A flight research group wants to fly existing cockpits automatically without altering them. It needs a humanoid pilot robot that sits strapped in the pilot's seat and works the same yoke, throttle, knobs and pedals as a person, while it watches the panel and the view outside. The first cockpit is an indoor simulator on a moving platform. A safety pilot sits alongside and must be able to push the controls through against the robot at any time. Power comes from an outside supply. The hands must come off for exchange.

| Item | Target or limit |
|---|---|
| Volume | 2 a year |
| Seat | 370 mm between side bolsters, back leaning 14° |
| Harness | four-point, 50 mm webbing |
| Height above cushion, head in any position | at most 1,000 mm |
| Mass without seat | at most 75 kg |
| Hand controls | up to 650 mm from the shoulder joint |
| Load in each hand | 2 kg, arm in any position |
| Yoke | 30 mm horns; 40 mm push, 90° roll |
| Pull on the yoke, each hand | 50 N held, 150 N briefly |
| Throttle; knob | 80 mm travel; 20 mm diameter, 90° turn |
| Pedals at neutral | sole 610 mm ahead of the hip joint and 255 mm below it |
| Pedal travel and push | 80 mm each way, 80 N held |
| View | head turns 60° to each side |
| Supply | 48 V DC, 2 kW |
| Emergency stop | on the robot and in an operator's hand; drive power off within 50 ms |
| Wrist face | ISO 9409-1-50-4-M6 |

# The design

**What the seat and pedals fix**

I start at the hips, because the seat leaves least room there. One leg with its two hip brackets is 126 mm wide. I set the legs 196 mm apart, so the brackets end 161 mm from the middle. The pelvis plate is the widest piece there at 332 mm, which leaves 19 mm to each bolster.

The pedals set the leg lengths. With a thigh of 380 mm and a shin of 350 mm, the ankle lies 598 mm from the hip at neutral and 672 mm with the pedal pushed out, against 730 mm for a straight leg. The knee works between 46° and 89° of its 103°, and the ankle between 7° and 36° of its 40°. The sole keeps its angle throughout.

For the arms I take 264 mm to the elbow, 247 mm to the wrist and 228 mm to the grip: 739 mm for controls at 650 mm. A grip on the yoke fixes six directions. A six-axis arm would leave the elbow nowhere to go but where the wheel puts it, and the torso and bolsters are close. I add a twist in the upper arm, which makes seven.

**Legs that push and yield**

The pedals are linked, so one leg must give way when the other pushes. The weight of the outstretched leg asks about 24 N m at the hip, by estimate. The pedal adds 80 N × 0.256 m = 20 N m, so the hip needs 44 N m held. The 200 W box servo I want for the shoulders gives 44.7 N m, which leaves nothing, and its 502:1 reducer resists being pushed back. At 100:1 the same rotor would feel 25 times lighter from outside.

So I build a round drive for hip and knee. A 0.74 N m frameless motor through 100:1 at 70% gives 52 N m, and the strain-wave gear limits that to 47 N m rated and 110 N m peak. A 35 × 95 × 15 crossed roller bearing carries the output. Six screws hold the flexspline to its hub by friction for 58 N m, and three dowels take the rest of the peak. The drive is 88 mm long and fits between two 4 mm thigh plates, which support it at both ends.

A third such drive at the ankle would put at least 1.07 kg of bearing, gear and motor at the end of the shin. I use a ball-screw cylinder instead, hung near the knee. Its 600 N on a heel lever of at least 36 mm gives 21.6 N m, and I rate the joint at 20. Pressing 80 N at the toe's bend, 120 mm out, takes under 10 N m.

**Arms from bought servos**

At two robots a year I don't want to develop arm drives too. Box servos with motor, cycloidal reducer, encoders and driver in one case do the work: 200 W at shoulder pitch and roll, 100 W at twist, elbow and the first two wrist axes, 20 W at the last. Four of an arm's seven cases are also the links' structure, clamped between 3 or 4 mm aluminium plates.

A servo's own bearing shouldn't carry an arm alone. Where the axis runs across the link (roll, elbow, wrist 2), a fork straddles the servo and turns on a steel idler pin opposite the horn. Where it runs along the link, or out of the torso, there is no far side to hold. There I put a crossed roller bearing round the horn, 50 × 66 × 8 for the large servos, good for 200 N m of tilt.

The six horn screws grip 76 N m and the 200 W servo peaks at 80, so a 4 mm dowel clocks each large horn and carries the excess. It is pressed into the driven piece on the bench and slides into the horn, so no press force goes through a servo.

**Holding a horn and turning a knob**

Three fingers and a thumb are enough for a 30 mm horn and a 20 mm knob. Tendons would make slimmer fingers, but they need tensioning and bring eight drives' worth of routing through each wrist. I put a 70 g servo directly at each joint. The horn bears 35 mm from the knuckles, so three fingers hold 3 × 0.84 / 0.035 = 72 N for long and 3 × 3.4 / 0.035 = 291 N briefly. A printed heel on the palm takes the push. The thumb is slanted 25° so that it reaches past the knuckles to the side of the index.

The wrist ring has the standard's threads, centring diameter and pin hole. The hand covers its threads, so four M4 screws from the wrist's side hold it, and it comes off whole.

**Torso, head and harness**

A welded box would be stiff but would bury the computer and converters. I use six 20 mm square posts between a pelvis plate and a chest deck. Front and back plates carry most of the electrical units and unscrew. Above the deck, two 10 mm beams clamp both shoulder pitch servos, with two gussets behind.

The hip brackets stand on the cushion 54 mm below the hip axis. The thigh plates have an end radius of 50 mm, so they clear it by 4 mm before the foam sinks. How far it does under the brackets' 10 mm edges must be measured; they may need wider feet. The lap belt bears on a 2 mm folded chest cover, screwed close to its wings where the belt pulls; the shoulder straps pass over the top deck's front edge. The head has one camera for outside and one for the panel, on a neck that pans and tilts 75° each way.

**Stopping without brakes**

Holding brakes would lock the controls against the safety pilot, so no joint has one. The stop button on the top deck and the operator's pendant lie in series in both channels of a safety relay. It drops two contactors in series. The computer stays on. The price is that limbs sink slowly when power goes. An arm could trap the safety pilot's hand that way, so before release every arm axis needs a bought drive with a ratio near the legs' 100:1, which a person can push back, powered or not.

The 48 V supply feeds the legs directly, and each arm through its own 24 V, 60 A converter; an arm takes 44 A rated. The controller holds all drives together to 1.7 kW, counted at 48 V with the arm converters' losses. At 2 kW for the drives alone, computer and auxiliary supply would overrun the supply by 160 + 96 W. All together take 1,956 W, or 41 A at 48 V, behind a 50 A fuse.

Leads run outside the links on the arms and between the open lattice plates on the legs, with a loop at each joint, because they can be seen and replaced there. The elbow lead has 173 mm between clips and the twist needs 131. The ankle lead has 259 mm and the knee needs 228.

**Making and assembling two a year**

Nothing here repays a tool. Plates are laser-cut 6061-T6; bridges, beams and hubs are milled or turned; chest cover, neck fork, pan yoke and foot plates are folded 5052; finger links and hand covers are printed in PA12. Bearing seats and pilots are masked when anodised.

The posts go on the chest deck first, then the shoulder frame, gussets, pelvis, walls with their units, fans and top deck. Legs, head and arms are built aside and added in that order. Each arm joins at its shoulder bridge, and the idler plate closes the fork last.

**Check against the brief**

What is still open isn't in the model yet: its arms still have the box servos of 502:1, or 304:1 at the last axis, and its wrist ring has no adapter.

- Seat width: met, 332 mm in 370. Harness: met, four anchors and 50 mm webbing. Back: met, the torso leans 14°.
- Moving platform: not shown. I ask the buyer for its accelerations, and then work out the belts' load on the chest cover and what the joints must carry.
- Height: met, about 870 of 1,000 mm with the head at its highest.
- Mass: open. The specification is my tally with links and cables, about 69 kg, so it must be weighed. That leaves 6 kg for heavier arm drives, or 0.4 kg for each of the 14, which must be checked when they are chosen.
- Reach: met, 739 mm with the arm straight and 655 mm with the wrist bent 60°.
- 2 kg in each hand: missed by a hair with the arm straight and level. I estimate 23 N m at the elbow against 25.3. At the shoulder, the 7 kg beyond the elbow add 7 × 9.81 × 0.264 = 18 N m and the upper arm about 4, which makes 45 against 44.7. The peak rating of 80 covers it for a short time, so the controller allows that pose for 30 s at a time and then draws the hand in. With the upper arm level and the forearm level across it, the twist needs about 25 N m too, which is all of its rating. With the elbow well bent and the upper arm hanging, the load can be held for long. That isn't any position, so the new drives of pitch, roll, twist and elbow must also be stronger, sized with their own mass in the arm; they will take room at the shoulder.
- Yoke travel: the arm's angles at full roll lie within every axis (wrist 2 goes furthest, to 56° of 75°). That is the roll that lifts the hand; the one that lowers it is still to be worked out. Clearance to panel and knees is to be tested, as are throttle and knob.
- Yoke pull: the fingers meet both figures. At 50 N the elbow's rating allows a lever of 506 mm, more than the 475 mm to the grip, but the arm's weight comes on top. At 150 N its peak allows 300 mm. Both are to be worked out with that weight over the yoke's travel, the new drives sized to suit, and then tested.
- Pedals: travel met, 82 mm each way. The 80 N push needs 44 of 47 N m at the hip, on estimated masses; to be tested.
- Head: met, 75° for the 60° asked.
- Supply: met, 48 V and 1,700 + 160 + 96 = 1,956 W, which leaves 44 W for the auxiliary supply's own loss.
- Stop: the relay opens in 15 ms, and I expect the supply off in 30 ms; to be tested. The drives' capacitors stay charged, so if a joint is still driven after 50 ms, the drives need a torque-off input.
- Pushing through against the robot: missed as drawn at the hand controls, as the arm reducers resist it; to be tested at the pedals. Unpowered leg drives short their windings, which brakes a push through 100:1; if that is too stiff, the short needs resistors. When a control is forced back from where the controller sends it, the controller gives up its own push or pull there and carries only the limb's weight; at the hand controls that helps only with the new drives. The force that this takes, and how fast the arms sink without power, are to be tested too.
- Wrist face: met for threads (four M6 on 50 mm), centring diameter (31.5 mm) and pin (6 mm), missed at the rim and in the bore's free depth. The ring is 100 mm across where the standard has 63, so a tool that fits over the rim won't go on. Nor will a centring boss over 4 mm long, which meets screw heads. I ask the buyer whether any tool has either; it would need an adapter, at some cost in reach and load.
- Volume: met by processes without tooling. The leg drive, at eight a year, is the most work and the least proven piece.

Some wrist leads have only about 12 mm to spare by estimate, so at the first power-up I sweep every joint slowly, the wrist's three also together, and watch the leads.

design.py (build123d, millimetres) builds the pieces and their assembly, and ends with product, the parts list, where each made piece names the folder of its shop programs. Part 1 of 5:

FILE: design.py
"""A seated humanoid pilot, with the simulator seat that it is strapped into. It faces -x; its left is -y."""

from collections import defaultdict, namedtuple
from functools import cache
from math import cos, radians, sin, tan

from build123d import *


X, Y, Z = Vector(1, 0, 0), Vector(0, 1, 0), Vector(0, 0, 1)
SIDES = {"left": -1, "right": 1}

# ---------------------------------------------------------------- skeleton
HIP_AT, LEAN = (-40, 0, 399), 14
LEG_Y, THIGH, SHIN, SOLE = 98, 380, 350, 66
SHOULDER_X, SHOULDER_Y, SHOULDER_Z = 104, 200, 521
UPPER_ARM, ELBOW_OFFSET, FOREARM, WRIST = 264, 30, 247, 141
NECK_X, NECK_Z = 94, 652

# Each axis: least, greatest and present angle, from the upright body with hanging arms
# The controller narrows them by posture. Seated as here, the elbow meets the torso at -3 of roll, the thumb meets the fingers
# that it closes on, and the legs meet seat and chassis
Travel = namedtuple("Travel", "least greatest pose")
AXES = {
    "neck pan": Travel(-75, 75, 0),
    "neck tilt": Travel(-75, 75, 32),
    "shoulder pitch": Travel(-50, 180, 19),
    "shoulder roll": Travel(-25, 100, 30),
    "arm twist": Travel(-110, 110, 29),
    "elbow": Travel(0, 155, 84),
    "wrist 1": Travel(-110, 110, -15),
    "wrist 2": Travel(-75, 75, -8),
    "wrist 3": Travel(-110, 110, -22),
    "finger base": Travel(0, 90, 75),
    "finger middle": Travel(0, 90, 80),
    "thumb swing": Travel(0, 90, 85),
    "thumb bend": Travel(0, 90, 70),
    "hip": Travel(-40, 100, 88),
    "knee": Travel(0, 103, 70),
    "ankle": Travel(-30, 40, 23),
}
UNEVEN_POSE = {"right elbow": 81}

# ---------------------------------------------------------------- screws: class 10.9, zinc-plated, all set with thread locker against vibration
Metric = namedtuple("Metric", "pitch clear head counterbore key depth")
M = {
    2: Metric(0.4, 2.4, 3.8, 4.4, 1.5, 5),
    2.5: Metric(0.45, 2.9, 4.5, 5.5, 2, 7),
    3: Metric(0.5, 3.4, 5.5, 6.2, 2.5, 10),
    4: Metric(0.7, 4.5, 7, 8, 3, 11),
    5: Metric(0.8, 5.5, 8.5, 10, 4, 14),
    6: Metric(1, 6.6, 10, 11, 5, 14),
}
SUNK_HEAD = 2.24  # ISO 10642 head, in diameters
TAPPING_D, TAPPING_PILOT = 2.9, 2.3
LEAD_IN, PLAY, FIT = 0.5, 0.04, 0.015  # FIT is H6/h6, for all that centres a gear or a crossed roller bearing
PRESS, FLOAT, END_FLOAT = 0.01, 0.03, 0.5  # one ring of each ball bearing is pressed, and the other slides
CLAMP_GAP = 0.3  # two parts that clamp a ring stand so far apart, so that their screws draw on the ring
GRIP = 4  # metal under the head of every M4 screw that goes into a large servo
DOWEL_D, DOWEL_L, DOWEL_HOLE, DOWEL_SLIP = 4, 10, 3.97, 4.02

Bearing = namedtuple("Bearing", "bore outside width split")
B6803, B6805 = Bearing(17, 26, 5, 20), Bearing(25, 37, 7, 29)
SEAT_6803, STUB_6803 = B6803.outside - PRESS, B6803.bore - FLOAT  # K7 and f7, on the idler side of a joint
CLIP_W, CLIP_T, CLIP_FOOT, SEAM = 10, 1.2, 2, 0.5


def grid(xs, ys):
    return [(x, y) for x in xs for y in ys]


def both(v):
    return (-v, v)


def ring(circle, count, start=0):
    return [(circle / 2 * cos(radians(start + k * 360 / count)), circle / 2 * sin(radians(start + k * 360 / count))) for k in range(count)]


# ---------------------------------------------------------------- bought servos
# Box servos: stations are the rows of side holes, measured from the horn's face
BoxServo = namedtuple("BoxServo", "width length across stations thread tap horn circle count start pilot")
SERVO_200 = BoxServo(54, 126, 17, (26, 48, 84, 106), 4, 7.5, 46, 34, 6, 0, 16)
SERVO_100 = BoxServo(54, 108, 17, (24, 46, 68, 90), 4, 7.5, 46, 34, 6, 0, 16)
SERVO_20 = BoxServo(42, 84, 13, (21, 69), 3, 6.5, 36, 24, 4, 0, 12)
HORN_PROUD, HORN_T, SERVO_TAP, SOCKET_FROM_REAR = 3, 9, 7.5, 11
HORN_DOWEL, HORN_DOWEL_PROUD = (0, 17), 5  # the screws of a large horn grip 76 N m; this dowel clocks the link and carries 85 more
HORN_DOWEL_HOLE, HORN_DOWEL_DEPTH = 4.05, 6  # room for pilot and dowel to enter together
# A horn without an idler opposite runs in a crossed roller bearing, good for 200 N m of tilt, whose base is screwed to the servo's front
# Each ring stands 0.3 proud of its seat, and its width may lack 0.12 at most. The cap's screws are drawn to 0.8 N m, and clamp with 8 kN.
# The base is faced to suit the height of its servo's horn, so that the servo's own bearing takes no thrust
SUPPORT, INNER_SHOULDER, OUTER_SHOULDER = Bearing(50, 66, 8, 57), 53, 61
SUPPORT_D, SUPPORT_Z, SUPPORT_LIP, SUPPORT_BOSS, SUPPORT_SPIGOT = 84, 2, 2, 3, 20
HUB_RISE = SUPPORT_Z + SUPPORT.width
SUPPORT_RISE = HUB_RISE + SUPPORT_BOSS
BASE_SCREWS, BASE_SINK, CAP_SCREWS = grid(both(22.5), both(22.5)), 3.3, ring(75, 6)
# That of wrist 3 lies inside the wrist ring's skirt. It is good for 2.1 kN and 37 N m of tilt, where the yoke asks 290 N and 6.3 N m. Its cap's screws are drawn to 0.5 N m
WRIST_SUPPORT, WRIST_INNER_SHOULDER, WRIST_OUTER_SHOULDER = Bearing(30, 41, 5, 35), 33, 37.5
WRIST_SUPPORT_D, WRIST_SUPPORT_Z, WRIST_LIP, WRIST_SPACER, WRIST_SPIGOT = 60, 1, 1.5, 2, 16
WRIST_SEAT = WRIST_SUPPORT_Z + WRIST_SUPPORT.width
WRIST_RISE = WRIST_SEAT + WRIST_SPACER
WRIST_CAP_SCREWS, WRIST_CAP_SINK = grid(both(17.5), both(17.5)), 3.5
# Bus servos of neck and fingers: a horn on one face, and opposite it a boss for the shoulder screw that the fork's other leg turns on
BusServo = namedtuple("BusServo", "width tail nose depth proud horn circle count start thread side_x side_z pilot")
NECK_SERVO = BusServo(33.5, 44.75, 13.75, 44, 3, 28, 22, 4, 45, 2.5, (-32,), 12, 8)
FINGER_SERVO = BusServo(20, 31, 10, 25, 1.5, 18, 14, 4, 45, 2, (-16, -27), 8, 0)
BUS_TAP, HORN_SUNK, PIVOT_BOSS, PIVOT_D, PIVOT_L, PIVOT_GAP = 5.5, 3.5, 10, 5, 4, 0.5  # every fork is PIVOT_GAP wider than what it straddles
NECK_SERVO_FOOT = grid((-18, -34), both(12))

# ---------------------------------------------------------------- torso: x runs backward and z up the spine from the hip axis
TORSO_HALF = 130
PELVIS_X, PELVIS_HALF, PELVIS_Z, PELVIS_T = (85, 284), 166, -40, 12
POST, POST_X, POST_Y = 20, (98, 196, 268), 120
POST_Z = PELVIS_Z + PELVIS_T
DECK_X, DECK_Z, DECK_T = (60, 284), 440, 8
WALL_T, FRONT_Z, BACK_Z, WALL_TOP = 6, 68, -20, 434
FRONT_X, BACK_X = POST_X[0] - POST / 2 - WALL_T, POST_X[2] + POST / 2
WALL_SCREWS = grid(both(POST_Y), (100, 290, 412))
FAN, FAN_T, FAN_X, FAN_SCREWS = 60, 15, 140, grid(both(25), both(25))
FanPlate = namedtuple("FanPlate", "bottom top fans screws")
UPPER_FANS, LOWER_FANS = FanPlate(333, 403, (368,), (341, 395)), FanPlate(125, 262, (165, 228), (133, 254))
FAN_PLATE_X, SKIN_T = (90, 204), 3
BEAM_T, BEAM_HALF, BEAM_Z, BEAM_TOP = 10, 132, DECK_Z + DECK_T, 566
BEAM_X = [SHOULDER_X + s * (SERVO_200.width + BEAM_T) / 2 for s in (-1, 1)]
BEAM_EDGE_Y, BEAM_END_Z = (-100, -40, 40, 100), (466, 560)
TOP_X, TOP_TAIL, TOP_T = (30, 198), (236, 126), 6
CHEEK_Z, CHEEK_EYE = 425, (186, 468)
CHIN_HALF, CHIN_X, CHIN_Z, PAN_TURN = 34, 54, 544, -90  # notches and the sideways pan servo let the head tilt fully
GUSSET_T, GUSSET_Y, GUSSET_FOOT, GUSSET_HEAD = 10, 96, (165, 240), 162
GUSSET_OUTLINE = [(141, 448), (252, 448), (258, 500), (256, 545), (232, 566), (141, 566)]
GUSSET_WINDOWS = [[(202, 552), (228, 548), (226, 508), (210, 512)], [(204, 498), (244, 494), (222, 472)], [(153, 540), (190, 540), (190, 474), (153, 474)]]
COVER_T, COVER_HALF, COVER_Z, COVER_WING, COVER_SPACER = 2, 133, (72, 420), 37, 45
COVER_X, COVER_SCREWS = FRONT_X - COVER_SPACER, grid(both(116), (77, 424))  # near the wings, where the lap belt bears
BRACKET_T, BRACKET_FOOT, BRACKET_HEAD, LAP_Z, LAP_X, GROOVE = 10, (97, 117, 137), (-55, 15), 62, (-72, 72), 1.5
SKID = 54  # the hip brackets stand on the cushion, and keep the thigh plates clear of it
SKID_EDGE = [(SKID * sin(radians(LEAN)) + run * cos(radians(LEAN)), run * sin(radians(LEAN)) - SKID * cos(radians(LEAN))) for run in (-30, 40)]
BRACKET_OUTLINE = [(LAP_X[0], LAP_Z), (LAP_X[0], 38), (-40, -30), *SKID_EDGE, (70, POST_Z - GROOVE), (150, POST_Z - GROOVE), (150, 0), (LAP_X[1], LAP_Z)]
STOP_BOX, STOP_AT, STOP_SCREWS = (44, 56), (213, -121), grid(both(12), (6,))
PENDANT_AT, PENDANT_TURN = (-248, -555, 0), 25  # in the floor's frame, where the operator lays it down
# Units with a foot at each end: width, length, height, half the distance between the screws of a foot
Unit = namedtuple("Unit", "width length height screws")
FOOT_T, FOOT_L = 3, 12
COMPUTER, ARM_SUPPLY, AUX_SUPPLY, NETWORK = Unit(210, 240, 90, 80), Unit(127, 295, 41, 40), Unit(98, 160, 38, 35), Unit(75, 110, 30, 25)
CONTACTOR, STOP_RELAY, SPEAKER, CHOPPER, PRECHARGER = Unit(50, 60, 58, 0), Unit(23, 70, 80, 0), Unit(50, 52, 20, 0), Unit(60, 90, 40, 20), Unit(40, 60, 30, 0)
COMPUTER_AT, ARM_SUPPLY_AT, AUX_SUPPLY_AT, NETWORK_AT = (0, 240), [(-65, 245), (65, 245)], (-52, 120), (55, 120)
CONTACTOR_AT, STOP_RELAY_AT, FUSE_BOARD_AT, CHOPPER_AT, PRECHARGER_AT = [(-60, 262), (60, 262)], (0, 262), (0, 372), (-75, -217), (75, -217)
INLET, INLET_AT, INLET_SCREWS, INLET_MATED = (37, 48, 16), (190, 74), grid(both(9.5), (-4,)), 33  # SB50 housing, its mouth toward the open side
MAIN_FUSE, MAIN_FUSE_AT, FUSE_BLOCK, FUSE_BLOCK_AT = Unit(24, 40, 22, 0), (250, -44), Unit(84, 40, 26, 0), grid(both(76), (527,))
DECK_CLIP, BEAM_WINDOW = (222, 107), ((46, 94), (462, 490))
BOARD_T, BOARD_SPACER = 1.6, 5
FUSE_BOARD, FUSE_BOARD_SCREWS = (210, 100), grid(both(100), both(45)) + [(0, 24), (0, -43)]
FUSE_COLUMNS, FUSE_PLUG_V, CAN_AT = {"logic": 12, "arm": 33, "knee": 54, "ankle": 69, "hip": 84}, 34, (97, 33)
FUSE_TERMINALS = {"plus": (10, -8), "minus": (-12, -8), "to contactors": (14, -23), "from contactors": (-12, -39)}

# ---------------------------------------------------------------- neck and head: x runs backward and z up from the tilt axis
FORK_T, FORK_W, FORK_NOSE, BEND_R = 3, 48, 16, 4
FORK_HALF = NECK_SERVO.depth / 2 + NECK_SERVO.proud
FORK_DROP = NECK_Z - (BEAM_TOP + TOP_T + NECK_SERVO.depth + NECK_SERVO.proud + FORK_T)
# The pan yoke straddles its servo as the fork does, so that the head's 1.4 N m of tilt come to horn and pivot as 27 N each
YOKE_REACH, YOKE_TOE, YOKE_SWEEP, YOKE_SWEEP_END, YOKE_NOTCH = 27, 8, 33, 12, (30, 4)
HEAD_SEAM, FACE_BRACKET, FACE_BRACKET_Y, FACE_BRACKET_SCREW = 80, (26, 48, 16), both(12), (18, 9)
HEAD_POST, HEAD_POST_Z, HEAD_POST_SCREWS = (42, 49.4), 18, grid(both(13), both(16))
HEAD_X, HEAD_HALF, HEAD_T, HEAD_FLOOR, HEAD_ROOF = (-52, 41), 38, 6, 91, 168
HOUSING_X, HOUSING_HALF, HOUSING_WALL, HOUSING_SCREWS = (-52, 30), 36, 3, grid((-42, 23), both(29))
HEAD_EDGE_Y, LENS_Z, CAMERA, CAMERA_SCREWS = both(18), 135, (44, 44, 58), grid(both(17), both(17))
C_MOUNT = 25.4  # 1 inch, 32 threads
PANEL_CAMERA, PANEL_CAMERA_Z, PANEL_CAMERA_SCREWS = (50, 60, 60), 47, [(0, -16), (0, 16)]
HUB, HUB_Z, HUB_SCREWS = (94, 56, 26), 61, [(-30, 0), (12, 0)]
HUB_PLATE_Y, HUB_PORTS = both(33), {"microphone": (21, 12), "computer": (7, 12), "camera": (-7, 12), "panel camera": (-21, 12), "supply": (7, -12)}
MICROPHONE_SCREWS = [(-36, -6), (-36, 6)]

# ---------------------------------------------------------------- arms
Fork = namedtuple("Fork", "size servo carries reach nose screws")
SHOULDER_FORK, ELBOW_FORK = Fork("Large", SERVO_200, SERVO_200, 48, 27, (-18, 0, 18)), Fork("Large", SERVO_100, SERVO_100, 48, 27, (-18, 0, 18))
WRIST_FORK, WRIST_FLUTES = Fork("Small", SERVO_100, SERVO_20, 46, 24, (-14, 0, 14)), (25, 31, 37, 43)
CHEEK_T, BRIDGE_T, REBATE = 8, 10, 2
IDLER_D, IDLER_T, IDLER_GAP, IDLER_SCREWS = 40, 5, 6, ring(30, 4, 45)
TWIST_HORN, LINK_T = 152, 4
ARM_BAR, ARM_STEM, ARM_PLATE_END = (120, 16), 66, 148
ELBOW_W, WEB_T, WEB_SCREW_Y = 108, 12, 48
WEB_X = SERVO_100.width / 2 + WEB_T / 2 - ELBOW_OFFSET
ELBOW_DROP = UPPER_ARM - TWIST_HORN - SUPPORT_RISE
WEB_RISE = ELBOW_DROP - BRIDGE_T + GROOVE
WEB_EDGE_Z = (-34, -56)  # below the elbow hub's face: the outer edge takes the guard, and the inner one a cable clip
GUARD_OUTLINE = [(-15, -55), (-3, -26), (35, -27), (44, -17), (47, -52), (32, -78), (9, -68), (-2, -80)]  # its front is cut back for the folded forearm
CRADLE_WALL, CRADLE_L, CRADLE_TOP = 5, 58, 60
CRADLE_AXIS = BRIDGE_T + SERVO_100.width / 2
FOREARM_HORN = FOREARM - CRADLE_AXIS - SUPPORT_RISE
ADAPTER_BOX, ADAPTER_BOX_AT, ADAPTER_PANEL, ADAPTER_SEAM = (48, 76, 22), 112, (24, 60), 8
WRIST_BOARD, WRIST_BOARD_NOTCH = (38, 60), (14, 9)
WRIST_PLUGS = {"through": (0, -14), "power": (-11, -3), "bus": (9, -3), "first finger": (-8.5, 16), "second finger": (8.5, 16)}
RING_D, RING_T, RING_SKIRT, RING_WALL, RING_FLOOR = 100, 10, 20, 3, 3
FLANGE_THREADS, FLANGE_PILOT, FLANGE_PIN, FLANGE_PIN_D = ring(50, 4, 45), 31.5, (0, 25), 6  # ISO 9409-1-50-4-M6
FLANGE_PIN_L, FLANGE_PIN_HOLE, FLANGE_PIN_SLIP, FLANGE_SPIGOT = 12, 5.97, 6.01, 3.5
RIM_SCREWS = ring(82, 2, 25) + ring(82, 2, -25)  # the hand covers the standard's threads, so it is screwed on from the wrist's side and comes off whole
FLANGE_D, FLANGE_T, FLANGE_WINDOWS, FLANGE_WINDOW_D = 104, 8, grid(both(20), both(29.5)), 12  # a sleeve in each guards the finger leads, and reaches through the wrist ring

# ---------------------------------------------------------------- hands: z runs to the fingertips, x to the thumb
PALM_T, PALM_SCREW_X, PALM_SINK, KNUCKLE_Z = 8, both(20) + both(41), 2.2, 94
THUMB_AT, THUMB_SLANT = (46, 34), 25  # slanted, it reaches past the knuckles and pinches a knob against the side of the index
FINGERS = {"index": 38, "middle": 0, "ring": -38}
PROXIMAL, DISTAL, THUMB_TIP, PHALANX_R, FORK_WEB, LEG_T, LEG_GRIP, SOCKET_FLOOR = 58, 50, 78, 10, (15, 21), 3, 2.2, 14.5
PALM_END = KNUCKLE_Z - PHALANX_R - 2
PALM_OUTLINE = [(-88, FLANGE_T + 12), (-48, FLANGE_T), (48, FLANGE_T), (55, 40), (55, PALM_END), (-60, PALM_END), (-88, 56)]
LEG_Z = FINGER_SERVO.depth / 2 + FINGER_SERVO.proud
GRIP_AT, GRIP_R = (21, 69), 15  # the yoke's horn lies so far from the palm's middle and from the flange, between heel and fingers
HEEL_X, HEEL_OUTLINE, HEEL_SCREWS, HEEL_FLOOR = (-50, 10), [(4, 28), (12, 28), (28, 42), (28, 61), (4, 61)], grid((-40, 0), (46,)), 8
HAND_COVER_ROWS = [(FLANGE_T, 42, 39), (30, 50, 43), (58, 56, 43), (PALM_END - 1, 57, 39)]
HAND_COVER_WALL, HAND_COVER_SCREWS, HAND_RIDGE, HAND_RIB = 2.5, [(26, 50)], ((-5, 9), (22, 64), 3), ((7, 15), 1.5)
HAND_COVER_BOLTS, HAND_COVER_SEAT = [(-27, 21), (-34, 14)], 38  # these two go in from the back of the hand
HAND_CAMERA, HAND_CAMERA_AT, HAND_CAMERA_SCREWS = (32, 84, 32), (-75, 36), [(0, -10), (0, 10)]
PAD_T, FINGER_PAD, FINGER_PAD_BACK = 2, (26, 14), 15

# ---------------------------------------------------------------- leg drive: z points out of the output side, from the face of its bearing
DRIVE_D, DRIVE_L, DRIVE_RATIO = 98, 88, 100
CROSS_ROLLER = Bearing(35, 95, 15, 59)
OUTPUT_SCREWS, CASE_SCREWS, BEARING_SCREWS, TIE_SCREWS = ring(45, 8, 22.5), ring(83, 4, 45), ring(83, 4), ring(76, 8, 22.5)
HUB_D, HUB_T, HUB_PILOT, HUB_END = 56, 9, 26, -19
FLEX_D, FLEX_BOSS, FLEX_BORE, FLEX_SCREWS = 63, 3, 16, ring(26, 6)
FLEX_DOWELS = ring(26, 3, 30)  # the screws grip 58 N m; the dowels carry the rest of the 110 N m peak
SPLINE_D, SPLINE_Z = 85, (-36, -29)  # the tie screws are drawn tight while the motor turns slowly, so that the gear centres itself
WAVE_Z, WAVE_SCREWS = (-35, -32), ring(19.5, 4)
HOUSING_SPLIT, MOTOR_END, PLATE_D, REAR_END, REAR_BOSS, BOSS_END, PLATE_SCREWS = -43, -67, 86, -70.5, 68, -74, ring(78, 2, 90)  # the housings stand apart, and clamp the circular spline
WAVE_WASHER = 0.7
O_RING, O_RING_GLAND, SHAFT_SEAL = 1.5, (87.3, 1.6), (14, 3)  # with the sealed bearings they keep the grease in the gear
FRONT_BEARING_Z, RETAINER, RETAINER_SCREWS = -46.5, (54, 2.5), ring(45, 3)  # the front bearing is clamped by both rings, and takes the gear's 88 N of thrust either way
STATOR_D, STATOR_Z, ROTOR_D, ROTOR_BORE, ROTOR_Z = 69, (-66.5, -48.5), 41, 30, (-64, -52)
SHAFT_BORE, SHAFT_NOSE, TUBE_D, TUBE_NOSE, TUBE_BORE, TUBE_Z, TUBE_BUSH = 12, 15, 10, 8, 6, (-94, -9), (10, 8)
EncoderRing = namedtuple("EncoderRing", "outside bore shoulder")
MOTOR_RING, OUTPUT_RING, ENCODER_RING_T = EncoderRing(30, SHAFT_NOSE, -74.5), EncoderRing(16, TUBE_NOSE, -79), 4
SHAFT_END = MOTOR_RING.shoulder - ENCODER_RING_T
DRIVER_Z, DRIVER_SCREWS, TIE_SEAT, DRIVE_FLOOR = -80, ring(43, 4, 45), -78, 3
# Half of the driver board is cut back, which leaves a channel of 8 x 11 in the cover. The socket's tail lies in it, and is plugged in while the cover is 30 mm off
DRIVER_D, DRIVER_WAIST, DRIVER_LOBE, DRIVER_PLUG, TAIL_D, TAIL_R = 65, 52, 15, ((-31.5, -17.5), (-10, 7), 5.2), 4, 31
SOCKET_D, SOCKET_PITCH, SOCKET_Z, LEAD_HOLE, LEAD_HOLE_D = 12, 1, -78.5, (0, 27), 9  # the socket looks along the thigh, so its plug stays between the plates
PLUG_REACH, PLUG_RISE = 22, 20

# ---------------------------------------------------------------- legs: x runs down the link, y to its front
LATTICE_T, DRIVE_WINDOW, THIGH_END_R = 4, 62, 50
THIGH_OUTLINE = [(0, 44), (80, 38), (112, 54), (165, 42), (328, 82), (366, 52), (380, 0), (345, -24), (319, -11), (281, -6), (192, -21), (130, -45), (80, -34), (0, -44)]
THIGH_WINDOWS = [
    [(284, 42), (250, 38), (233, 16), (254, 4)],
    [(315, 2), (293, 27), (270, 3)],
    [(337, 42), (319, 55), (299, 34), (319, 14)],
    [(240, 48), (207, 44), (188, 32), (221, 23)],
    [(213, 12), (184, 22), (174, -4), (193, -11)],
    [(351, 55), (329, 73), (320, 63)],
    [(106, 43), (62, 29), (90, 14)],
    [(86, 2), (58, 14), (60, -26), (88, -25)],
]
CROSS_HUB_AT, CROSS_HUB_D, CROSS_HUB_BORE, CROSS_HUB_SCREWS = (119, 0), 52, 30, ring(41, 8)
BAR, BAR_SCREWS = (25, 10), [(-7, 0), (7, 0)]  # section
THIGH_BARS, SHIN_BARS = [(172, 33, -10), (228, -5, 10), (280, 59, 14), (182, -18, 17)], [(52, 61, 28), (188, 52, -6)]
KNEE_BARS = [THIGH_BARS[2], SHIN_BARS[0]]  # clips under them hold the ankle lead's loop over the knee
SHIN_END_R, SHIN_HALF = 31, DRIVE_L / 2 + HUB_T
SHIN_OUTLINE = [(-4, 28), (15, 50), (60, 76), (154, 66), (290, 51), (362, 20), (368, -5), (355, -20), (335, -16), (290, -2), (167, 12), (73, 12), (20, -22)]
SHIN_WINDOWS = [
    [(78, 67), (84, 28), (132, 56)],
    [(148, 54), (114, 24), (168, 20)],
    [(220, 42), (250, 43), (264, 22), (238, 13), (218, 22)],
    [(30, 42), (54, 47), (48, 16), (36, 18)],
]
SHIN_HOLE, SHIN_HOLE_D = (299, 21), 28
ANKLE_HUB, ANKLE_HUB_SCREWS = (34, 6), ring(26, 6)
PIN_D, PIN_TAP, SLEEVE_D, CYLINDER_PIN, HEEL_PIN, HEEL_PIN_D, HEEL_PIN_L = 10, 11, 16, (66, 30), (-10, -47), 8, 30
CYLINDER_W, CYLINDER_L, ROD_D, ROD_L, ROD_EYE = 36, 215, 12, 160, 14
CYLINDER_SEAMS, CYLINDER_SOCKET = (44, 196), 170  # from its eye
ANKLE_GAP, BUSH_D, BUSH_COLLAR, BUSH_FLANGE, SLEEVE_GAP, HEEL_PIN_HOLE = 14.4, 14, 22, 2, 0.3, 7.97
ROD_TRAVEL = [-45.5, 14.5]  # the ankle uses -43 to 12, on a lever of 36 to 48
EYE_HALF = ANKLE_GAP / 2 + CHEEK_T + BUSH_FLANGE
FOOT_W, FOOT_SHEET, HEEL, TOE, HEEL_CUP, TOE_KICK = 80, 3, 81, 120, 66, (32, 25)
TREAD_Y, TREAD = (-30, -20, 20, 30), (0.8, 0.3)
SOLE_TOP, ANKLE_SCREWS = SOLE - PAD_T - FOOT_SHEET, (-38, 0, 44, 88)
ANKLE_OUTLINE = [(SOLE_TOP, -50), (SOLE_TOP, TOE - 6), (SOLE_TOP - 11, TOE - 6), (36, 42), (-8, 15), (-18, -4), (-22, -52), (-12, -60), (6, -56)]  # the cheeks run on as ribs to the toe

# ---------------------------------------------------------------- seat and chassis: side views in the floor's frame
SEAT_HALF, BOLSTER_W, SEAT_FLOOR = 255, 70, 262
BOLSTER_TOP = [(-188, 280), (-180, 335), (-130, 412), (-52, 448), (90, 482), (165, 519)]
THIGH_ROLL = [(-226, SEAT_FLOOR), (-288, 320), (-252, 392), (-192, 376), (-144, 316), (-144, SEAT_FLOOR)]
BOLSTER_SEAM = [(-152, 278), (-142, 324), (-88, 381), (-10, 401), (100, 420), (160, 405), (181, 368)]
# Rows of the back: height, front of the wings, face, rear, half width
BACK_ROWS = [(400, 246, 268, 345, 250), (470, 208, 286, 372, 253), (545, 194, 304, 402, 255), (620, 244, 323, 434, 255), (690, 305, 340, 460, 255), (760, 354, 362, 478, 255),
             (840, 372, 384, 487, 255), (920, 366, 402, 488, 252), (975, 392, 418, 494, 228), (1020, 438, 440, 512, 150), (1100, 476, 478, 537, 125), (1165, 503, 505, 551, 108), (1200, 524, 526, 545, 70)]
BACK_SEAM = [(292, 380), (252, 440), (234, 510), (273, 582), (362, 681), (403, 767), (427, 872), (440, 945), (500, 990), (580, 1100)]
RECLINER = [(216, 370), (270, 408), (302, 415), (332, 397), (356, 372), (335, 324), (309, 294), (265, 289), (232, 327)]
RECLINER_SHELL, RECLINER_LEVER, RECLINER_SCREW = [(168, 348), (226, 402), (284, 430), (338, 414), (320, 330), (240, 312), (174, 316)], [(146, 328), (226, 328), (226, 349), (146, 342)], (198, 338)
CHASSIS_X, CHASSIS_HALF, CHASSIS_BEAM, FLOOR_END, RAIL_T = (-552, 268), 270, 40, -285, 17
RISER, RISER_Z, LEVER_AT = (368, 140), 98, [(-150, 105, 5), (150, 78, 200)]
STRUT = [(190, 20), (268, 20), (300, 98), (418, 425), (515, 425), (515, 465), (392, 460), (268, 100)]
STRUT_PLATES, RAIL_COVER = [[(186, 3), (269, 3), (302, 97), (282, 107), (224, 63), (186, 52)], [(392, 455), (494, 455), (504, 424), (453, 408), (385, 343), (362, 354)]], ((-72, 278), (250, 275), 1.5)
STRUT_HOLES, SIDE_HOLES, FLOOR_SCREWS = [(422, 436), (484, 436), (401, 420), (380, 362), (281, 87), (261, 31), (239, 16), (198, 14)], [(-150, 176), (163, 180)], grid((-530, -300), (-250, -200, 200, 250)) + [(-442, 0)]
BELT_W, BELT_T, BELT_X, BUCKLE, BUCKLE_Z, WAIST = 50, 2, 116, (62, 8, 26), 232, 130
BELT_SLOT, BELT_SLOT_AT, BEZEL, BEZEL_T = (76, 24), (114, 390), 14, 6
STRAP_Y, STRAP_SLOT, BACK_PANEL = 72, (292, 665), ((90, 436), 125, 28)  # the panel of the padding that bears the back plate
ANCHOR, ANCHOR_Z, ANCHOR_BOLT = (62, 50, 3), 142, 30  # end fittings of the harness, each on an M10 bolt


# ================================================================ holes and outlines
def frame(origin, x=X, z=Z):
    return Plane(origin, x_dir=x, z_dir=z).location


def facing(way, points):
    """Places for holes or screws; the z of each points out of the material."""
    return [Plane(p, z_dir=way).location for p in points]


def top(z, spots):
    return facing(Z, [(x, y, z) for x, y in spots])


def under(z, spots):
    return facing(-Z, [(x, y, z) for x, y in spots])


def moved(spots, x, y, angle=0):
    c, s = cos(radians(angle)), sin(radians(angle))
    return [(x + u * c - v * s, y + u * s + v * c) for u, v in spots]


def cut(tool, places):
    add([place * tool for place in places], mode=Mode.SUBTRACT)


def plug(d, depth):
    return Solid.make_cylinder(d / 2, depth, Plane((0, 0, -depth)))


def turned_tool(profile):
    return Solid.revolve(Face(Wire.make_polygon([(r, 0, z) for r, z in profile])), 360, Axis.Z)


def drill(places, d, depth):
    cut(plug(d, depth), places)


def tap(places, m, depth=None):
    """Blind thread; the core hole goes three pitches further and ends in the drill's point."""
    depth, r = depth or M[m].depth, (m - M[m].pitch) / 2
    end = depth + 3 * M[m].pitch
    cut(turned_tool([(0, 0), (m / 2, 0), (m / 2, -depth), (r, -depth), (r, -end), (0, -end - r * tan(radians(31)))]), places)


def counterbore(places, m, depth, through):
    drill(places, M[m].clear, through)
    drill(places, M[m].counterbore, depth)


def countersink(places, m, through):
    r, head = M[m].clear / 2, SUNK_HEAD * m / 2
    cut(turned_tool([(0, 0), (head, 0), (r, r - head), (r, -through), (0, -through)]), places)


def seat(places, d, depth):
    """A fitted bore with its lead-in."""
    cut(turned_tool([(0, 0), (d / 2 + LEAD_IN, 0), (d / 2, -LEAD_IN), (d / 2, -depth), (0, -depth)]), places)


def outline(points, r):
    """A closed polygon with all corners rounded."""
    face = Face(Wire.make_polygon(points))
    face = face if face.normal_at().Z > 0 else Face(Wire.make_polygon(points[::-1]))
    return face.fillet_2d(r, face.vertices())


def oblong(xs, ys, r):
    return outline([(xs[0], ys[0]), (xs[1], ys[0]), (xs[1], ys[1]), (xs[0], ys[1])], r)


def openings(spots, d):
    with Locations(*spots):
        Circle(d / 2, mode=Mode.SUBTRACT)


def revolved(profile):
    """Turns (diameter, z) corners about the z axis."""
    with BuildSketch(Plane.XZ) as section:
        add(Face(Wire.make_polygon([(d / 2, z) for d, z in profile])))
    revolve(section.sketch, Axis.Z)


def tube(outside, bore, z0, z1):
    revolved([(bore, z0), (outside, z0), (outside, z1), (bore, z1)])


def block(xs, ys, zs, mode=Mode.ADD):
    add(Solid.make_box(xs[1] - xs[0], ys[1] - ys[0], zs[1] - zs[0], Plane((xs[0], ys[0], zs[0]))), mode=mode)


def seam(xs, ys, r, z):
    """The parting line round a case with rounded corners."""
    with BuildSketch(Plane.XY.offset(z)) as groove:
        add(oblong((xs[0] - 1, xs[1] + 1), (ys[0] - 1, ys[1] + 1), r))
        add(oblong((xs[0] + SEAM, xs[1] - SEAM), (ys[0] + SEAM, ys[1] - SEAM), r - SEAM), mode=Mode.SUBTRACT)
    extrude(groove.sketch, SEAM, both=True, mode=Mode.SUBTRACT)


# ================================================================ standard parts
def key_socket(m, z, depth):
    with BuildSketch(Plane.XY.offset(z)) as hexagon:
        RegularPolygon(M[m].key / 2, 6, major_radius=False)
    extrude(hexagon.sketch, -depth, mode=Mode.SUBTRACT)


def make_cap_screw(m, length):
    with BuildPart() as p:
        revolved([(0, -length), (m, -length), (m, 0), (M[m].head, 0), (M[m].head, m), (0, m)])
        key_socket(m, m, m / 2)
    return p.part


def make_sunk_screw(m, length):
    with BuildPart() as p:
        revolved([(0, -length), (m, -length), (m, (1 - SUNK_HEAD) * m / 2), (SUNK_HEAD * m, 0), (0, 0)])
        key_socket(m, 0, m / 2)
    return p.part


def make_tapping_screw(length):
    with BuildPart() as p:
        revolved([(0, -length), (0.6, -length), (TAPPING_D, 2.3 - length), (TAPPING_D, 0), (5.5, 0), (5.5, 1.4), (3.6, 2.4), (0, 2.4)])
    return p.part


def make_set_screw():
    with BuildPart() as p:
        tube(2, 0, -3, 0)
    return p.part


def make_pivot_screw():
    with BuildPart() as p:
        revolved([(0, -4), (3, -4), (3, 0), (PIVOT_D, 0), (PIVOT_D, PIVOT_L), (8, PIVOT_L), (8, PIVOT_L + 1.5), (0, PIVOT_L + 1.5)])
        key_socket(3, PIVOT_L + 1.5, 2)
    return p.part


def make_lock_nut():
    with BuildPart() as p:
        with BuildSketch():
            RegularPolygon(3.5, 6, major_radius=False)
        extrude(amount=3.2)
        tube(6.6, 0, 3.2, 5)
        drill(top(5, [(0, 0)]), 4, 5)
    return p.part


def clip_centre(d):
    """Where the cable lies in a clip: beside the screw, and above the face that it stands on."""
    return d / 2 + CLIP_T + 4, d / 2 + CLIP_T


def make_cable_clip(d):
    with BuildPart() as p:
        with BuildSketch(Plane.YZ):
            Polygon((-5, 0), (clip_centre(d)[0], 0), (clip_centre(d)[0], CLIP_FOOT), (-5, CLIP_FOOT), align=None)
            with Locations(clip_centre(d)):
                Circle(d / 2 + CLIP_T)
                Circle(d / 2, mode=Mode.SUBTRACT)
        extrude(amount=CLIP_W / 2, both=True)
        drill(top(CLIP_FOOT, [(0, 0)]), M[4].clear, CLIP_FOOT)
    return p.part


def make_ring(outside, bore, z0, z1):
    with BuildPart() as p:
        tube(outside, bore, z0, z1)
    return p.part


def make_inner_ring(b):
    return make_ring(b.split - 0.1, b.bore, 0, b.width)


def make_outer_ring(b):
    return make_ring(b.outside, b.split, 0, b.width)


def make_cover_spacer():
    with BuildPart() as p:
        with BuildSketch():
            RegularPolygon(3.5, 6, major_radius=False)
        extrude(amount=COVER_SPACER)
        tube(4, 0, -WALL_T + 1, 0)
        drill(top(COVER_SPACER, [(0, 0)]), 4, 10)
    return p.part


def make_dowel(d, length):
    with BuildPart() as p:
        tube(d, 0, 0, length)
        chamfer(p.edges().filter_by(GeomType.CIRCLE), d / 10)
    return p.part


# ================================================================ bought servos
def horn_spots(s):
    return ring(s.circle, s.count, s.start)


def span(s):
    """From the horn's face to the shoulder of the idler pin."""
    return s.length + IDLER_GAP


def end_stations(s):
    return grid(both(s.across), (s.stations[0], s.stations[-1]))


def side_holes(s):
    spots = grid(both(s.across), s.stations) + [(0, z) for z in (s.stations[0], s.stations[-1]) if s is SERVO_200]
    return [Rot(0, 0, turn) * place for turn in (0, 90, 180, 270) for place in facing(Y, [(x, s.width / 2, -z) for x, z in spots])]


def front_holes(s):
    return top(-HORN_PROUD, WRIST_CAP_SCREWS if s is SERVO_20 else BASE_SCREWS)


def make_box_servo(s):
    with BuildPart() as p:
        with BuildSketch(Plane.XY.offset(-s.length)) as section:
            Rectangle(s.width, s.width)
            chamfer(section.vertices(), 3)
        extrude(amount=s.length - HORN_PROUD)
        for joint in (12, s.length / 2 - 6):
            with BuildSketch(Plane.XY.offset(-joint)):
                Rectangle(s.width + 2, s.width + 2)
                Rectangle(s.width - 1.2, s.width - 1.2, mode=Mode.SUBTRACT)
            extrude(amount=0.8, mode=Mode.SUBTRACT)
        drill(top(0, [(0, 0)]), s.horn + 0.2, HORN_T + 0.1)
        drill(side_holes(s), s.thread, s.tap)
        drill(under(-s.length, IDLER_SCREWS), 3, SERVO_TAP)
        drill(under(-s.length, [(0, 0)]), SERVO_20.pilot, 3)  # pilot of the idler pin
        drill(front_holes(s), 3, SERVO_TAP)
        with Locations(*[(x, 0, SOCKET_FROM_REAR - s.length) for x in both(s.width / 2)]):
            Box(12, 14, 8, mode=Mode.SUBTRACT)  # two keyed power sockets of 9 A and a bus socket on each side
    return p.part


def make_box_horn(s):
    with BuildPart() as p:
        pilot = s.pilot - PLAY
        revolved([(0, -HORN_T), (s.horn, -HORN_T), (s.horn, 0), (pilot, 0), (pilot, 1.5), (pilot - 1, 2), (0, 2)])
        drill(top(0, horn_spots(s)), s.thread, SERVO_TAP)
        if s is not SERVO_20:
            drill(top(0, [HORN_DOWEL]), HORN_DOWEL_HOLE, HORN_DOWEL_DEPTH)
    return p.part


def flank_holes(s, way):
    return facing(Y * way, [(x, way * s.width / 2, z) for x, z in grid(s.side_x, both(s.side_z))])


def horn_holes(s):
    return top(s.depth / 2 + s.proud, horn_spots(s))


def pivot_hole(s):
    return under(PIVOT_GAP - s.depth / 2 - s.proud, [(0, 0)])


def horn_hub(s):
    return s.circle + s.thread + 1


def make_bus_servo(s):
    half, middle = s.depth / 2, sum(s.side_x) / len(s.side_x)
    with BuildPart() as p:
        extrude(oblong((-s.tail, s.nose), both(s.width / 2), 2), half, both=True)
        tube(PIVOT_BOSS, 0, PIVOT_GAP - half - s.proud, -half)
        drill(top(half, [(0, 0)]), horn_hub(s) + 0.2, HORN_SUNK + 0.1)
        drill(pivot_hole(s), 3, BUS_TAP)
        drill(flank_holes(s, 1) + flank_holes(s, -1), s.thread, BUS_TAP)
        if s is NECK_SERVO:
            drill(under(-half, NECK_SERVO_FOOT), s.thread, BUS_TAP)
        with Locations(*grid((middle - 3, middle + 3), both(s.width / 2))):
            Box(4.5, 6, 10, mode=Mode.SUBTRACT)  # two keyed bus sockets in each flank, in and out
    return p.part


def make_bus_horn(s):
    half, face = s.depth / 2, s.depth / 2 + s.proud
    with BuildPart() as p:
        revolved([(0, face), (s.horn, face), (s.horn, half + 0.2), (horn_hub(s), half + 0.2), (horn_hub(s), half - HORN_SUNK), (0, half - HORN_SUNK)])
        if s.pilot:
            revolved([(0, face), (s.pilot, face), (s.pilot, face + 1.5), (s.pilot - 1, face + 2), (0, face + 2)])
        drill(horn_holes(s), s.thread, s.proud + 3)
    return p.part


# ================================================================ support bearings of shoulder pitch, arm twist, wrist 1 and wrist 3; z = 0 is the horn's face
def make_bearing_base():
    bore, relief = INNER_SHOULDER + 2, SUPPORT_Z - 0.5
    with BuildPart() as p:
        revolved([(bore, -HORN_PROUD), (SUPPORT_D - 1, -HORN_PROUD), (SUPPORT_D, LEAD_IN - HORN_PROUD), (SUPPORT_D, SUPPORT_Z), (OUTER_SHOULDER, SUPPORT_Z), (OUTER_SHOULDER, relief), (bore, relief)])
        counterbore(top(SUPPORT_Z, BASE_SCREWS), 3, BASE_SINK, SUPPORT_Z + HORN_PROUD)
        drill(top(SUPPORT_Z, CAP_SCREWS), 3, SUPPORT_Z + HORN_PROUD)
    return p.part


def make_horn_hub():
    """Its journal ends short of the inner ring's face, so that the driven part bears on the ring."""
    bore, body, spigot, step, end = SERVO_200.pilot, SUPPORT.bore - FIT, SUPPORT_SPIGOT - PLAY, HUB_RISE - CLAMP_GAP, HUB_RISE + 3
    with BuildPart() as p:
        revolved([(bore, LEAD_IN), (bore + 1, 0), (INNER_SHOULDER, 0), (INNER_SHOULDER, SUPPORT_Z), (body, SUPPORT_Z), (body, step - LEAD_IN), (body - 1, step),
                  (spigot, step), (spigot, end - LEAD_IN), (spigot - 1, end), (bore, end)])
        drill(top(step, horn_spots(SERVO_200)), M[4].clear, step)
        drill(top(step, [HORN_DOWEL]), DOWEL_HOLE, step)
    return p.part


def make_bearing_cap():
    """It stands clear of the base, and holds the split outer ring shut. The bearing centres it before its screws are drawn tight, so the servo's own shaft is not strained."""
    bore, foot, end = SUPPORT.outside + FIT, SUPPORT_Z + CLAMP_GAP, HUB_RISE + SUPPORT_LIP
    with BuildPart() as p:
        revolved([(bore, foot + LEAD_IN), (bore + 1, foot), (SUPPORT_D, foot), (SUPPORT_D, end - LEAD_IN), (SUPPORT_D - 1, end), (OUTER_SHOULDER, end), (OUTER_SHOULDER, HUB_RISE), (bore, HUB_RISE)])
        counterbore(top(end, CAP_SCREWS), 3, 3, end - foot)
    return p.part


def make_wrist_base():
    bore, outside = WRIST_OUTER_SHOULDER, WRIST_SUPPORT_D
    with BuildPart() as p:
        revolved([(bore, LEAD_IN - HORN_PROUD), (bore + 1, -HORN_PROUD), (outside - 1, -HORN_PROUD), (outside, LEAD_IN - HORN_PROUD), (outside, WRIST_SUPPORT_Z), (bore, WRIST_SUPPORT_Z)])
        drill(top(WRIST_SUPPORT_Z, WRIST_CAP_SCREWS), M[3].clear, WRIST_SUPPORT_Z + HORN_PROUD)
    return p.part


def make_wrist_hub():
    """Its journal ends short of the spacer's face, so that the wrist ring bears on spacer and inner ring."""
    pilot, body, spigot, step, end = SERVO_20.pilot, WRIST_SUPPORT.bore - FIT, WRIST_SPIGOT - PLAY, WRIST_RISE - CLAMP_GAP, WRIST_RISE + RING_FLOOR - LEAD_IN
    with BuildPart() as p:
        revolved([(pilot, LEAD_IN), (pilot + 1, 0), (WRIST_INNER_SHOULDER, 0), (WRIST_INNER_SHOULDER, WRIST_SUPPORT_Z), (body, WRIST_SUPPORT_Z), (body, step - LEAD_IN), (body - 1, step),
                  (spigot, step), (spigot, end - LEAD_IN), (spigot - 1, end), (pilot - 4, end), (pilot - 4, 3), (pilot, 3)])
        drill(top(step, horn_spots(SERVO_20)), M[3].clear, step)
    return p.part


def make_wrist_cap():
    """It stands clear of the base; its screws go on into the servo, and clamp outer ring and base."""
    bore, outside, foot, end = WRIST_SUPPORT.outside + FIT, WRIST_SUPPORT_D, WRIST_SUPPORT_Z + CLAMP_GAP, WRIST_SEAT + WRIST_LIP
    with BuildPart() as p:
        revolved([(bore, foot + LEAD_IN), (bore + 1, foot), (outside, foot), (outside, end - LEAD_IN), (outside - 1, end), (WRIST_OUTER_SHOULDER, end), (WRIST_OUTER_SHOULDER, WRIST_SEAT), (bore, WRIST_SEAT)])
        counterbore(top(end, WRIST_CAP_SCREWS), 3, WRIST_CAP_SINK, end - foot)
    return p.part


# ================================================================ bought units of torso, head and hands
def foot_spots(u, at=(0, 0)):
    return moved(grid(both(u.screws) if u.screws else (0,), both((u.length + FOOT_L) / 2)), *at)


def make_unit(u, fins=0):
    """An electrical unit standing on z = 0, with a screw foot at each end."""
    with BuildPart() as p:
        extrude(oblong(both(u.width / 2), both(u.length / 2 + FOOT_L), 2), FOOT_T)
        extrude(oblong(both(u.width / 2), both(u.length / 2), 2), u.height)
        drill(top(FOOT_T, foot_spots(u)), M[4].clear, FOOT_T)
        if fins:
            with Locations((0, 0, u.height)), GridLocations(0, u.length / (fins + 1), 1, fins):
                Box(u.width, 8, 24, mode=Mode.SUBTRACT)
    return p.part


def make_fan():
    """Frame and rotor as one piece"""
    with BuildPart() as p:
        with BuildSketch():
            RectangleRounded(FAN, FAN, 4)
            Circle(FAN / 2 - 1.5, mode=Mode.SUBTRACT)
            Circle(12)
            with PolarLocations(20, 7):
                Rectangle(21, 5, rotation=20)
            openings(FAN_SCREWS, 4.3)
        extrude(amount=FAN_T)
    return p.part


def make_stop_box():
    side, high = STOP_BOX
    with BuildPart() as p:
        extrude(oblong(both(side / 2), both(side / 2), 6), high)
        chamfer(p.edges().group_by(Axis.Z)[-1], 4)
        tube(30, 0, high, high + 8)
        add(facing(X, [(side / 2 + 10, 0, high - 16)])[0] * plug(SOCKET_D, 10))  # M12 socket for the pendant
        drill(under(0, STOP_SCREWS), 4, 8)
    return p.part


def make_stop_button():
    with BuildPart() as p:
        revolved([(0, 64), (26, 64), (26, 76), (40, 78), (40, 90), (32, 95), (0, 97)])
    return p.part


def make_stop_pendant():
    """It lies on its back, with its lead toward +x."""
    with BuildPart() as p:
        extrude(oblong((-24, 70), both(22), 8), 28)
        fillet(p.edges().group_by(Axis.Z)[-1], 4)
    return p.part


def make_pendant_button():
    with BuildPart() as p:
        revolved([(0, 28), (26, 28), (26, 38), (40, 40), (40, 50), (32, 54), (0, 56)])
    return p.part


def make_supply_plug(nose):
    """Half of a flat two-pole connector; the two halves lap each other, nose up and nose down."""
    (wide, long, high), lap = INLET, INLET[1] - INLET_MATED
    with BuildPart() as p:
        block(both(wide / 2), both(long / 2), (0, high))
        block(both(wide / 2), (long / 2 - lap, long / 2), sorted((high / 2, high / 2 - nose * high)), Mode.SUBTRACT)
        drill(top(high, INLET_SCREWS), M[3].clear, high)
    return p.part


def make_camera():
    with BuildPart() as p:
        extrude(oblong(both(CAMERA[0] / 2), both(CAMERA[1] / 2), 3), -CAMERA[2])
        tube(30, 0, 0, SKIN_T + 2)
        drill(top(SKIN_T + 2, [(0, 0)]), C_MOUNT, 8)
        drill(top(0, CAMERA_SCREWS), 3, 7)
    return p.part


def make_lens():
    with BuildPart() as p:
        revolved([(0, -4), (C_MOUNT, -4), (C_MOUNT, 0), (38, 0), (38, 6), (44, 6), (44, 16), (40, 16), (40, 21), (44, 21), (44, 31), (40, 31), (40, 40), (32, 40), (20, 43), (0, 44)])
        for z, out in ((11, Y), (26, -X)):  # lock screws of iris and focus
            add(facing(out, [out * 29 + Z * z])[0] * plug(7, 8))
    return p.part

def make_lens_hood():
    with BuildPart() as p:
        revolved([(40, 35), (44, 35), (58, 43), (58, 52), (54, 52), (54, 45), (40, 40)])
    return p.part


def make_case(size, screws, m, lens=0):
    """A small boxed device standing on z = 0, tapped from below."""
    with BuildPart() as p:
        extrude(oblong(both(size[0] / 2), both(size[1] / 2), 3), size[2])
        chamfer(p.edges().group_by(Axis.Z)[-1], 1.5)
        drill(under(0, screws), m, 7)
        if lens:
            drill(top(size[2], [(0, 0)]), lens, 3)
    return p.part


def make_hand_camera():
    with BuildPart() as p:
        add(make_case(HAND_CAMERA, HAND_CAMERA_SCREWS, 3))
        drill([place for way in (-1, 1) for place in facing(Y * way, [(0, way * HAND_CAMERA[1] / 2, HAND_CAMERA[2] / 2)])], 16, 2)  # lens at one end, socket at the other
    return p.part


def make_usb_hub():
    """Drawn with the plugs in its ports"""
    with BuildPart() as p:
        add(make_case(HUB, HUB_SCREWS, 3))
        seam(both(HUB[0] / 2), both(HUB[1] / 2), 3, HUB[2] - 6)
        with Locations(*[(x, y, HUB[2] + 8) for x, y in HUB_PORTS.values()]):
            Box(10, 17, 16)
    return p.part


def make_microphone():
    with BuildPart() as p:
        block((-50, -30), both(11), (0, SKIN_T))
        block((-60, -46), both(5), (2, 8))
        with Locations((-70, 0, 8)):
            Cylinder(6, 28, rotation=(0, 90, 0))
        drill(top(SKIN_T, MICROPHONE_SCREWS), M[3].clear, SKIN_T)
    return p.part


ADAPTER_BOX_SCREWS = [(x, FOREARM_HORN - SERVO_100.stations[-1] - ADAPTER_BOX_AT) for x in both(SERVO_100.across)]


def make_bus_adapter():
    with BuildPart() as p:
        extrude(oblong(both(ADAPTER_BOX[0] / 2), both(ADAPTER_BOX[1] / 2), 5), ADAPTER_BOX[2])
        fillet(p.edges().group_by(Axis.Z)[-1], 3)
        seam(both(ADAPTER_BOX[0] / 2), both(ADAPTER_BOX[1] / 2), 5, ADAPTER_SEAM)
        extrude(Pos(0, 0, ADAPTER_BOX[2]) * oblong(both(ADAPTER_PANEL[0] / 2), both(ADAPTER_PANEL[1] / 2), 1), -SEAM, mode=Mode.SUBTRACT)  # sunk panel for the rating plate
        counterbore(top(ADAPTER_BOX[2], ADAPTER_BOX_SCREWS), 4, ADAPTER_BOX[2] - GRIP, ADAPTER_BOX[2])
    return p.part


# ================================================================ torso; upright plates are drawn in the torso's (x, z) or (y, z)
POST_SPOTS = grid(POST_X, both(POST_Y))
BRACKET_Y = [side * LEG_Y + way * (SHIN_HALF + BRACKET_T / 2) for side in (-1, 1) for way in (-1, 1)]
BEAM_SPOTS = grid(BEAM_X, BEAM_EDGE_Y)
PITCH_HORN_Y = SHOULDER_Y - SHOULDER_FORK.reach - BRIDGE_T - SUPPORT_RISE
PAN_SPOTS = moved(NECK_SERVO_FOOT, NECK_X, 0, PAN_TURN)
PELVIS_UNITS = [("Brake chopper", CHOPPER, CHOPPER_AT), ("Precharger", PRECHARGER, PRECHARGER_AT)]  # turned a quarter


def pitch_servo_spots(side):
    return [(side * (PITCH_HORN_Y - station), SHOULDER_Z + across) for across, station in end_stations(SERVO_200)]


def make_pelvis_plate():
    with BuildPart() as p:
        with BuildSketch():
            add(oblong(PELVIS_X, both(PELVIS_HALF), 4))
            add(oblong((165, 245), both(40), 10), mode=Mode.SUBTRACT)
        extrude(amount=PELVIS_T)
        for y in BRACKET_Y:  # grooves that locate the hip brackets
            extrude(Pos(0, 0, PELVIS_T) * oblong((PELVIS_X[0] - 10, 156), (y - BRACKET_T / 2 - 0.1, y + BRACKET_T / 2 + 0.1), 3.5), -GROOVE, mode=Mode.SUBTRACT)
        counterbore(under(0, POST_SPOTS), 6, 6.5, PELVIS_T)
        counterbore(under(0, grid(BRACKET_FOOT, BRACKET_Y)), 5, 5.5, PELVIS_T)
        tap(top(PELVIS_T, [spot for _, unit, at in PELVIS_UNITS for spot in moved(foot_spots(unit, at), 0, 0, 90)]), 4, 7)
    return p.part


def make_post():
    length = DECK_Z - POST_Z
    with BuildPart() as p:
        block(both(POST / 2), both(POST / 2), (0, length))
        tap(top(length, [(0, 0)]) + under(0, [(0, 0)]), 6, 16)
        drill(facing(X, [(POST / 2, 0, z - POST_Z) for y, z in WALL_SCREWS if y > 0]), 4, POST)
        drill(facing(Y, [(0, POST / 2, z - POST_Z) for z in UPPER_FANS.screws + LOWER_FANS.screws]), 4, POST)
    return p.part


def wall_plate(bottom, tapped, windows):
    with BuildPart() as p:
        with BuildSketch():
            add(oblong(both(TORSO_HALF), (bottom, WALL_TOP), 4))
            add(windows, mode=Mode.SUBTRACT)
            for m, spots in tapped.items():
                openings(spots, m)
        extrude(amount=WALL_T)
        countersink(top(WALL_T, WALL_SCREWS), 4, WALL_T)
    return p.part


def make_front_plate():
    feet = foot_spots(COMPUTER, COMPUTER_AT) + [spot for at in ARM_SUPPLY_AT for spot in foot_spots(ARM_SUPPLY, at)]
    return wall_plate(FRONT_Z, {4: feet + COVER_SCREWS}, [oblong(both(58), (404, 428), 8)])


BACK_UNITS = [("Auxiliary supply", AUX_SUPPLY, AUX_SUPPLY_AT), ("Network switch", NETWORK, NETWORK_AT), ("Stop relay", STOP_RELAY, STOP_RELAY_AT), *[("Contactor", CONTACTOR, at) for at in CONTACTOR_AT]]


def make_back_plate():
    feet = [spot for _, unit, at in BACK_UNITS for spot in foot_spots(unit, at)]
    return wall_plate(BACK_Z, {4: feet, 3: moved(FUSE_BOARD_SCREWS, *FUSE_BOARD_AT)}, [oblong(both(80), (-5, 15), 8)])


def make_chest_cover():
    face, wing = COVER_HALF - 2 * COVER_T, COVER_WING - COVER_T
    with BuildPart() as p:
        with BuildSketch(Plane.XZ.offset(-COVER_Z[0])) as channel:
            add(oblong(both(COVER_HALF), (-COVER_WING * 2, COVER_T), 2 * COVER_T))
            add(oblong(both(COVER_HALF - COVER_T), (-COVER_WING * 2, 0), COVER_T), mode=Mode.SUBTRACT)
            add(Pos(0, -wing - COVER_WING) * Face.make_rect(3 * COVER_HALF, 2 * COVER_WING), mode=Mode.SUBTRACT)
        extrude(channel.sketch, COVER_Z[1] - COVER_Z[0], dir=Y)
        extrude(oblong(both(face - 4), (COVER_Z[1] - 20, BEAM_TOP - 2), 8), COVER_T)
        with BuildSketch():
            add(oblong(both(CHIN_HALF), (CHIN_Z, BEAM_TOP + 10), 4))
            with Locations((0, 245)), GridLocations(96, 30, 3, 9):
                SlotOverall(50, 8)
            with Locations(*moved([(0, 0)] + ring(16, 6) + ring(32, 12), 0, SHOULDER_Z), *COVER_SCREWS):
                Circle(M[4].clear / 2)
        extrude(amount=COVER_T, mode=Mode.SUBTRACT)
    return p.part


def fan_plate_screws(plate):
    return grid(POST_X[:2], plate.screws)


def make_fan_plate(plate):
    blade, sliver = outline([(9, -3), (27, -1), (22, 14)], 1.5), outline([(13, 9), (19, 19), (12, 24)], 1)
    with BuildPart() as p:
        with BuildSketch():
            add(oblong(FAN_PLATE_X, (plate.bottom, plate.top), 4))
            for z in plate.fans:
                add([Pos(FAN_X, z) * Rot(0, 0, k * 72) * shape for k in range(5) for shape in (blade, sliver)], mode=Mode.SUBTRACT)
                openings(moved(FAN_SCREWS, FAN_X, z), M[4].clear)
            openings(fan_plate_screws(plate), M[4].clear)
        extrude(amount=SKIN_T / 2, both=True)
    return p.part


def make_chest_deck():
    with BuildPart() as p:
        with BuildSketch():
            add(oblong(DECK_X, both(TORSO_HALF), 4))
            add([oblong((88, 120), both(50), 8), oblong((160, 225), both(70), 10)], mode=Mode.SUBTRACT)  # cable ways
            openings(POST_SPOTS, M[6].clear)
            openings(BEAM_SPOTS + grid(GUSSET_FOOT, both(GUSSET_Y)), M[5].clear)
            openings(foot_spots(MAIN_FUSE, MAIN_FUSE_AT) + grid(DECK_CLIP[:1], both(DECK_CLIP[1])), 4)
        extrude(amount=DECK_T)
    return p.part


def make_shoulder_beam():
    mid = BEAM_T / 2
    with BuildPart() as p:
        with BuildSketch():
            add(oblong(both(BEAM_HALF), (BEAM_Z, BEAM_TOP), 2))
            for side in (-1, 1):
                add(oblong(sorted(side * y for y in BEAM_WINDOW[0]), BEAM_WINDOW[1], 6), mode=Mode.SUBTRACT)
                add(oblong(sorted((side * (PITCH_HORN_Y - HORN_PROUD - 0.5), side * SHOULDER_Y)), (SHOULDER_Z - 35, SHOULDER_Z + 35), 4), mode=Mode.SUBTRACT)  # room for the support bearing
            add(oblong(both(YOKE_NOTCH[0]), (BEAM_TOP - YOKE_NOTCH[1], BEAM_TOP + 10), YOKE_NOTCH[1]), mode=Mode.SUBTRACT)  # the pan yoke passes over it
            openings(foot_spots(SPEAKER, (0, SHOULDER_Z)) + [spot for at in FUSE_BLOCK_AT for spot in foot_spots(FUSE_BLOCK, at)], 4)
        extrude(amount=BEAM_T)
        counterbore(top(BEAM_T, pitch_servo_spots(-1) + pitch_servo_spots(1)), 4, BEAM_T - GRIP, BEAM_T)
        tap(facing(Y, [(y, BEAM_TOP, mid) for y in BEAM_EDGE_Y]) + facing(-Y, [(y, BEAM_Z, mid) for y in BEAM_EDGE_Y]), 5)
        tap([place for side in (-1, 1) for place in facing(X * side, [(side * BEAM_HALF, z, mid) for z in BEAM_END_Z])], 4)
    return p.part


def make_gusset():
    with BuildPart() as p:
        with BuildSketch():
            add(outline(GUSSET_OUTLINE, 3))
            add([outline(window, 4) for window in GUSSET_WINDOWS], mode=Mode.SUBTRACT)
            openings([(242, 528)], 12)  # cable tie eye
        extrude(amount=GUSSET_T / 2, both=True)
        tap(facing(-Y, [(x, BEAM_Z, 0) for x in GUSSET_FOOT]) + facing(Y, [(GUSSET_HEAD, BEAM_TOP, 0)]), 5)
    return p.part
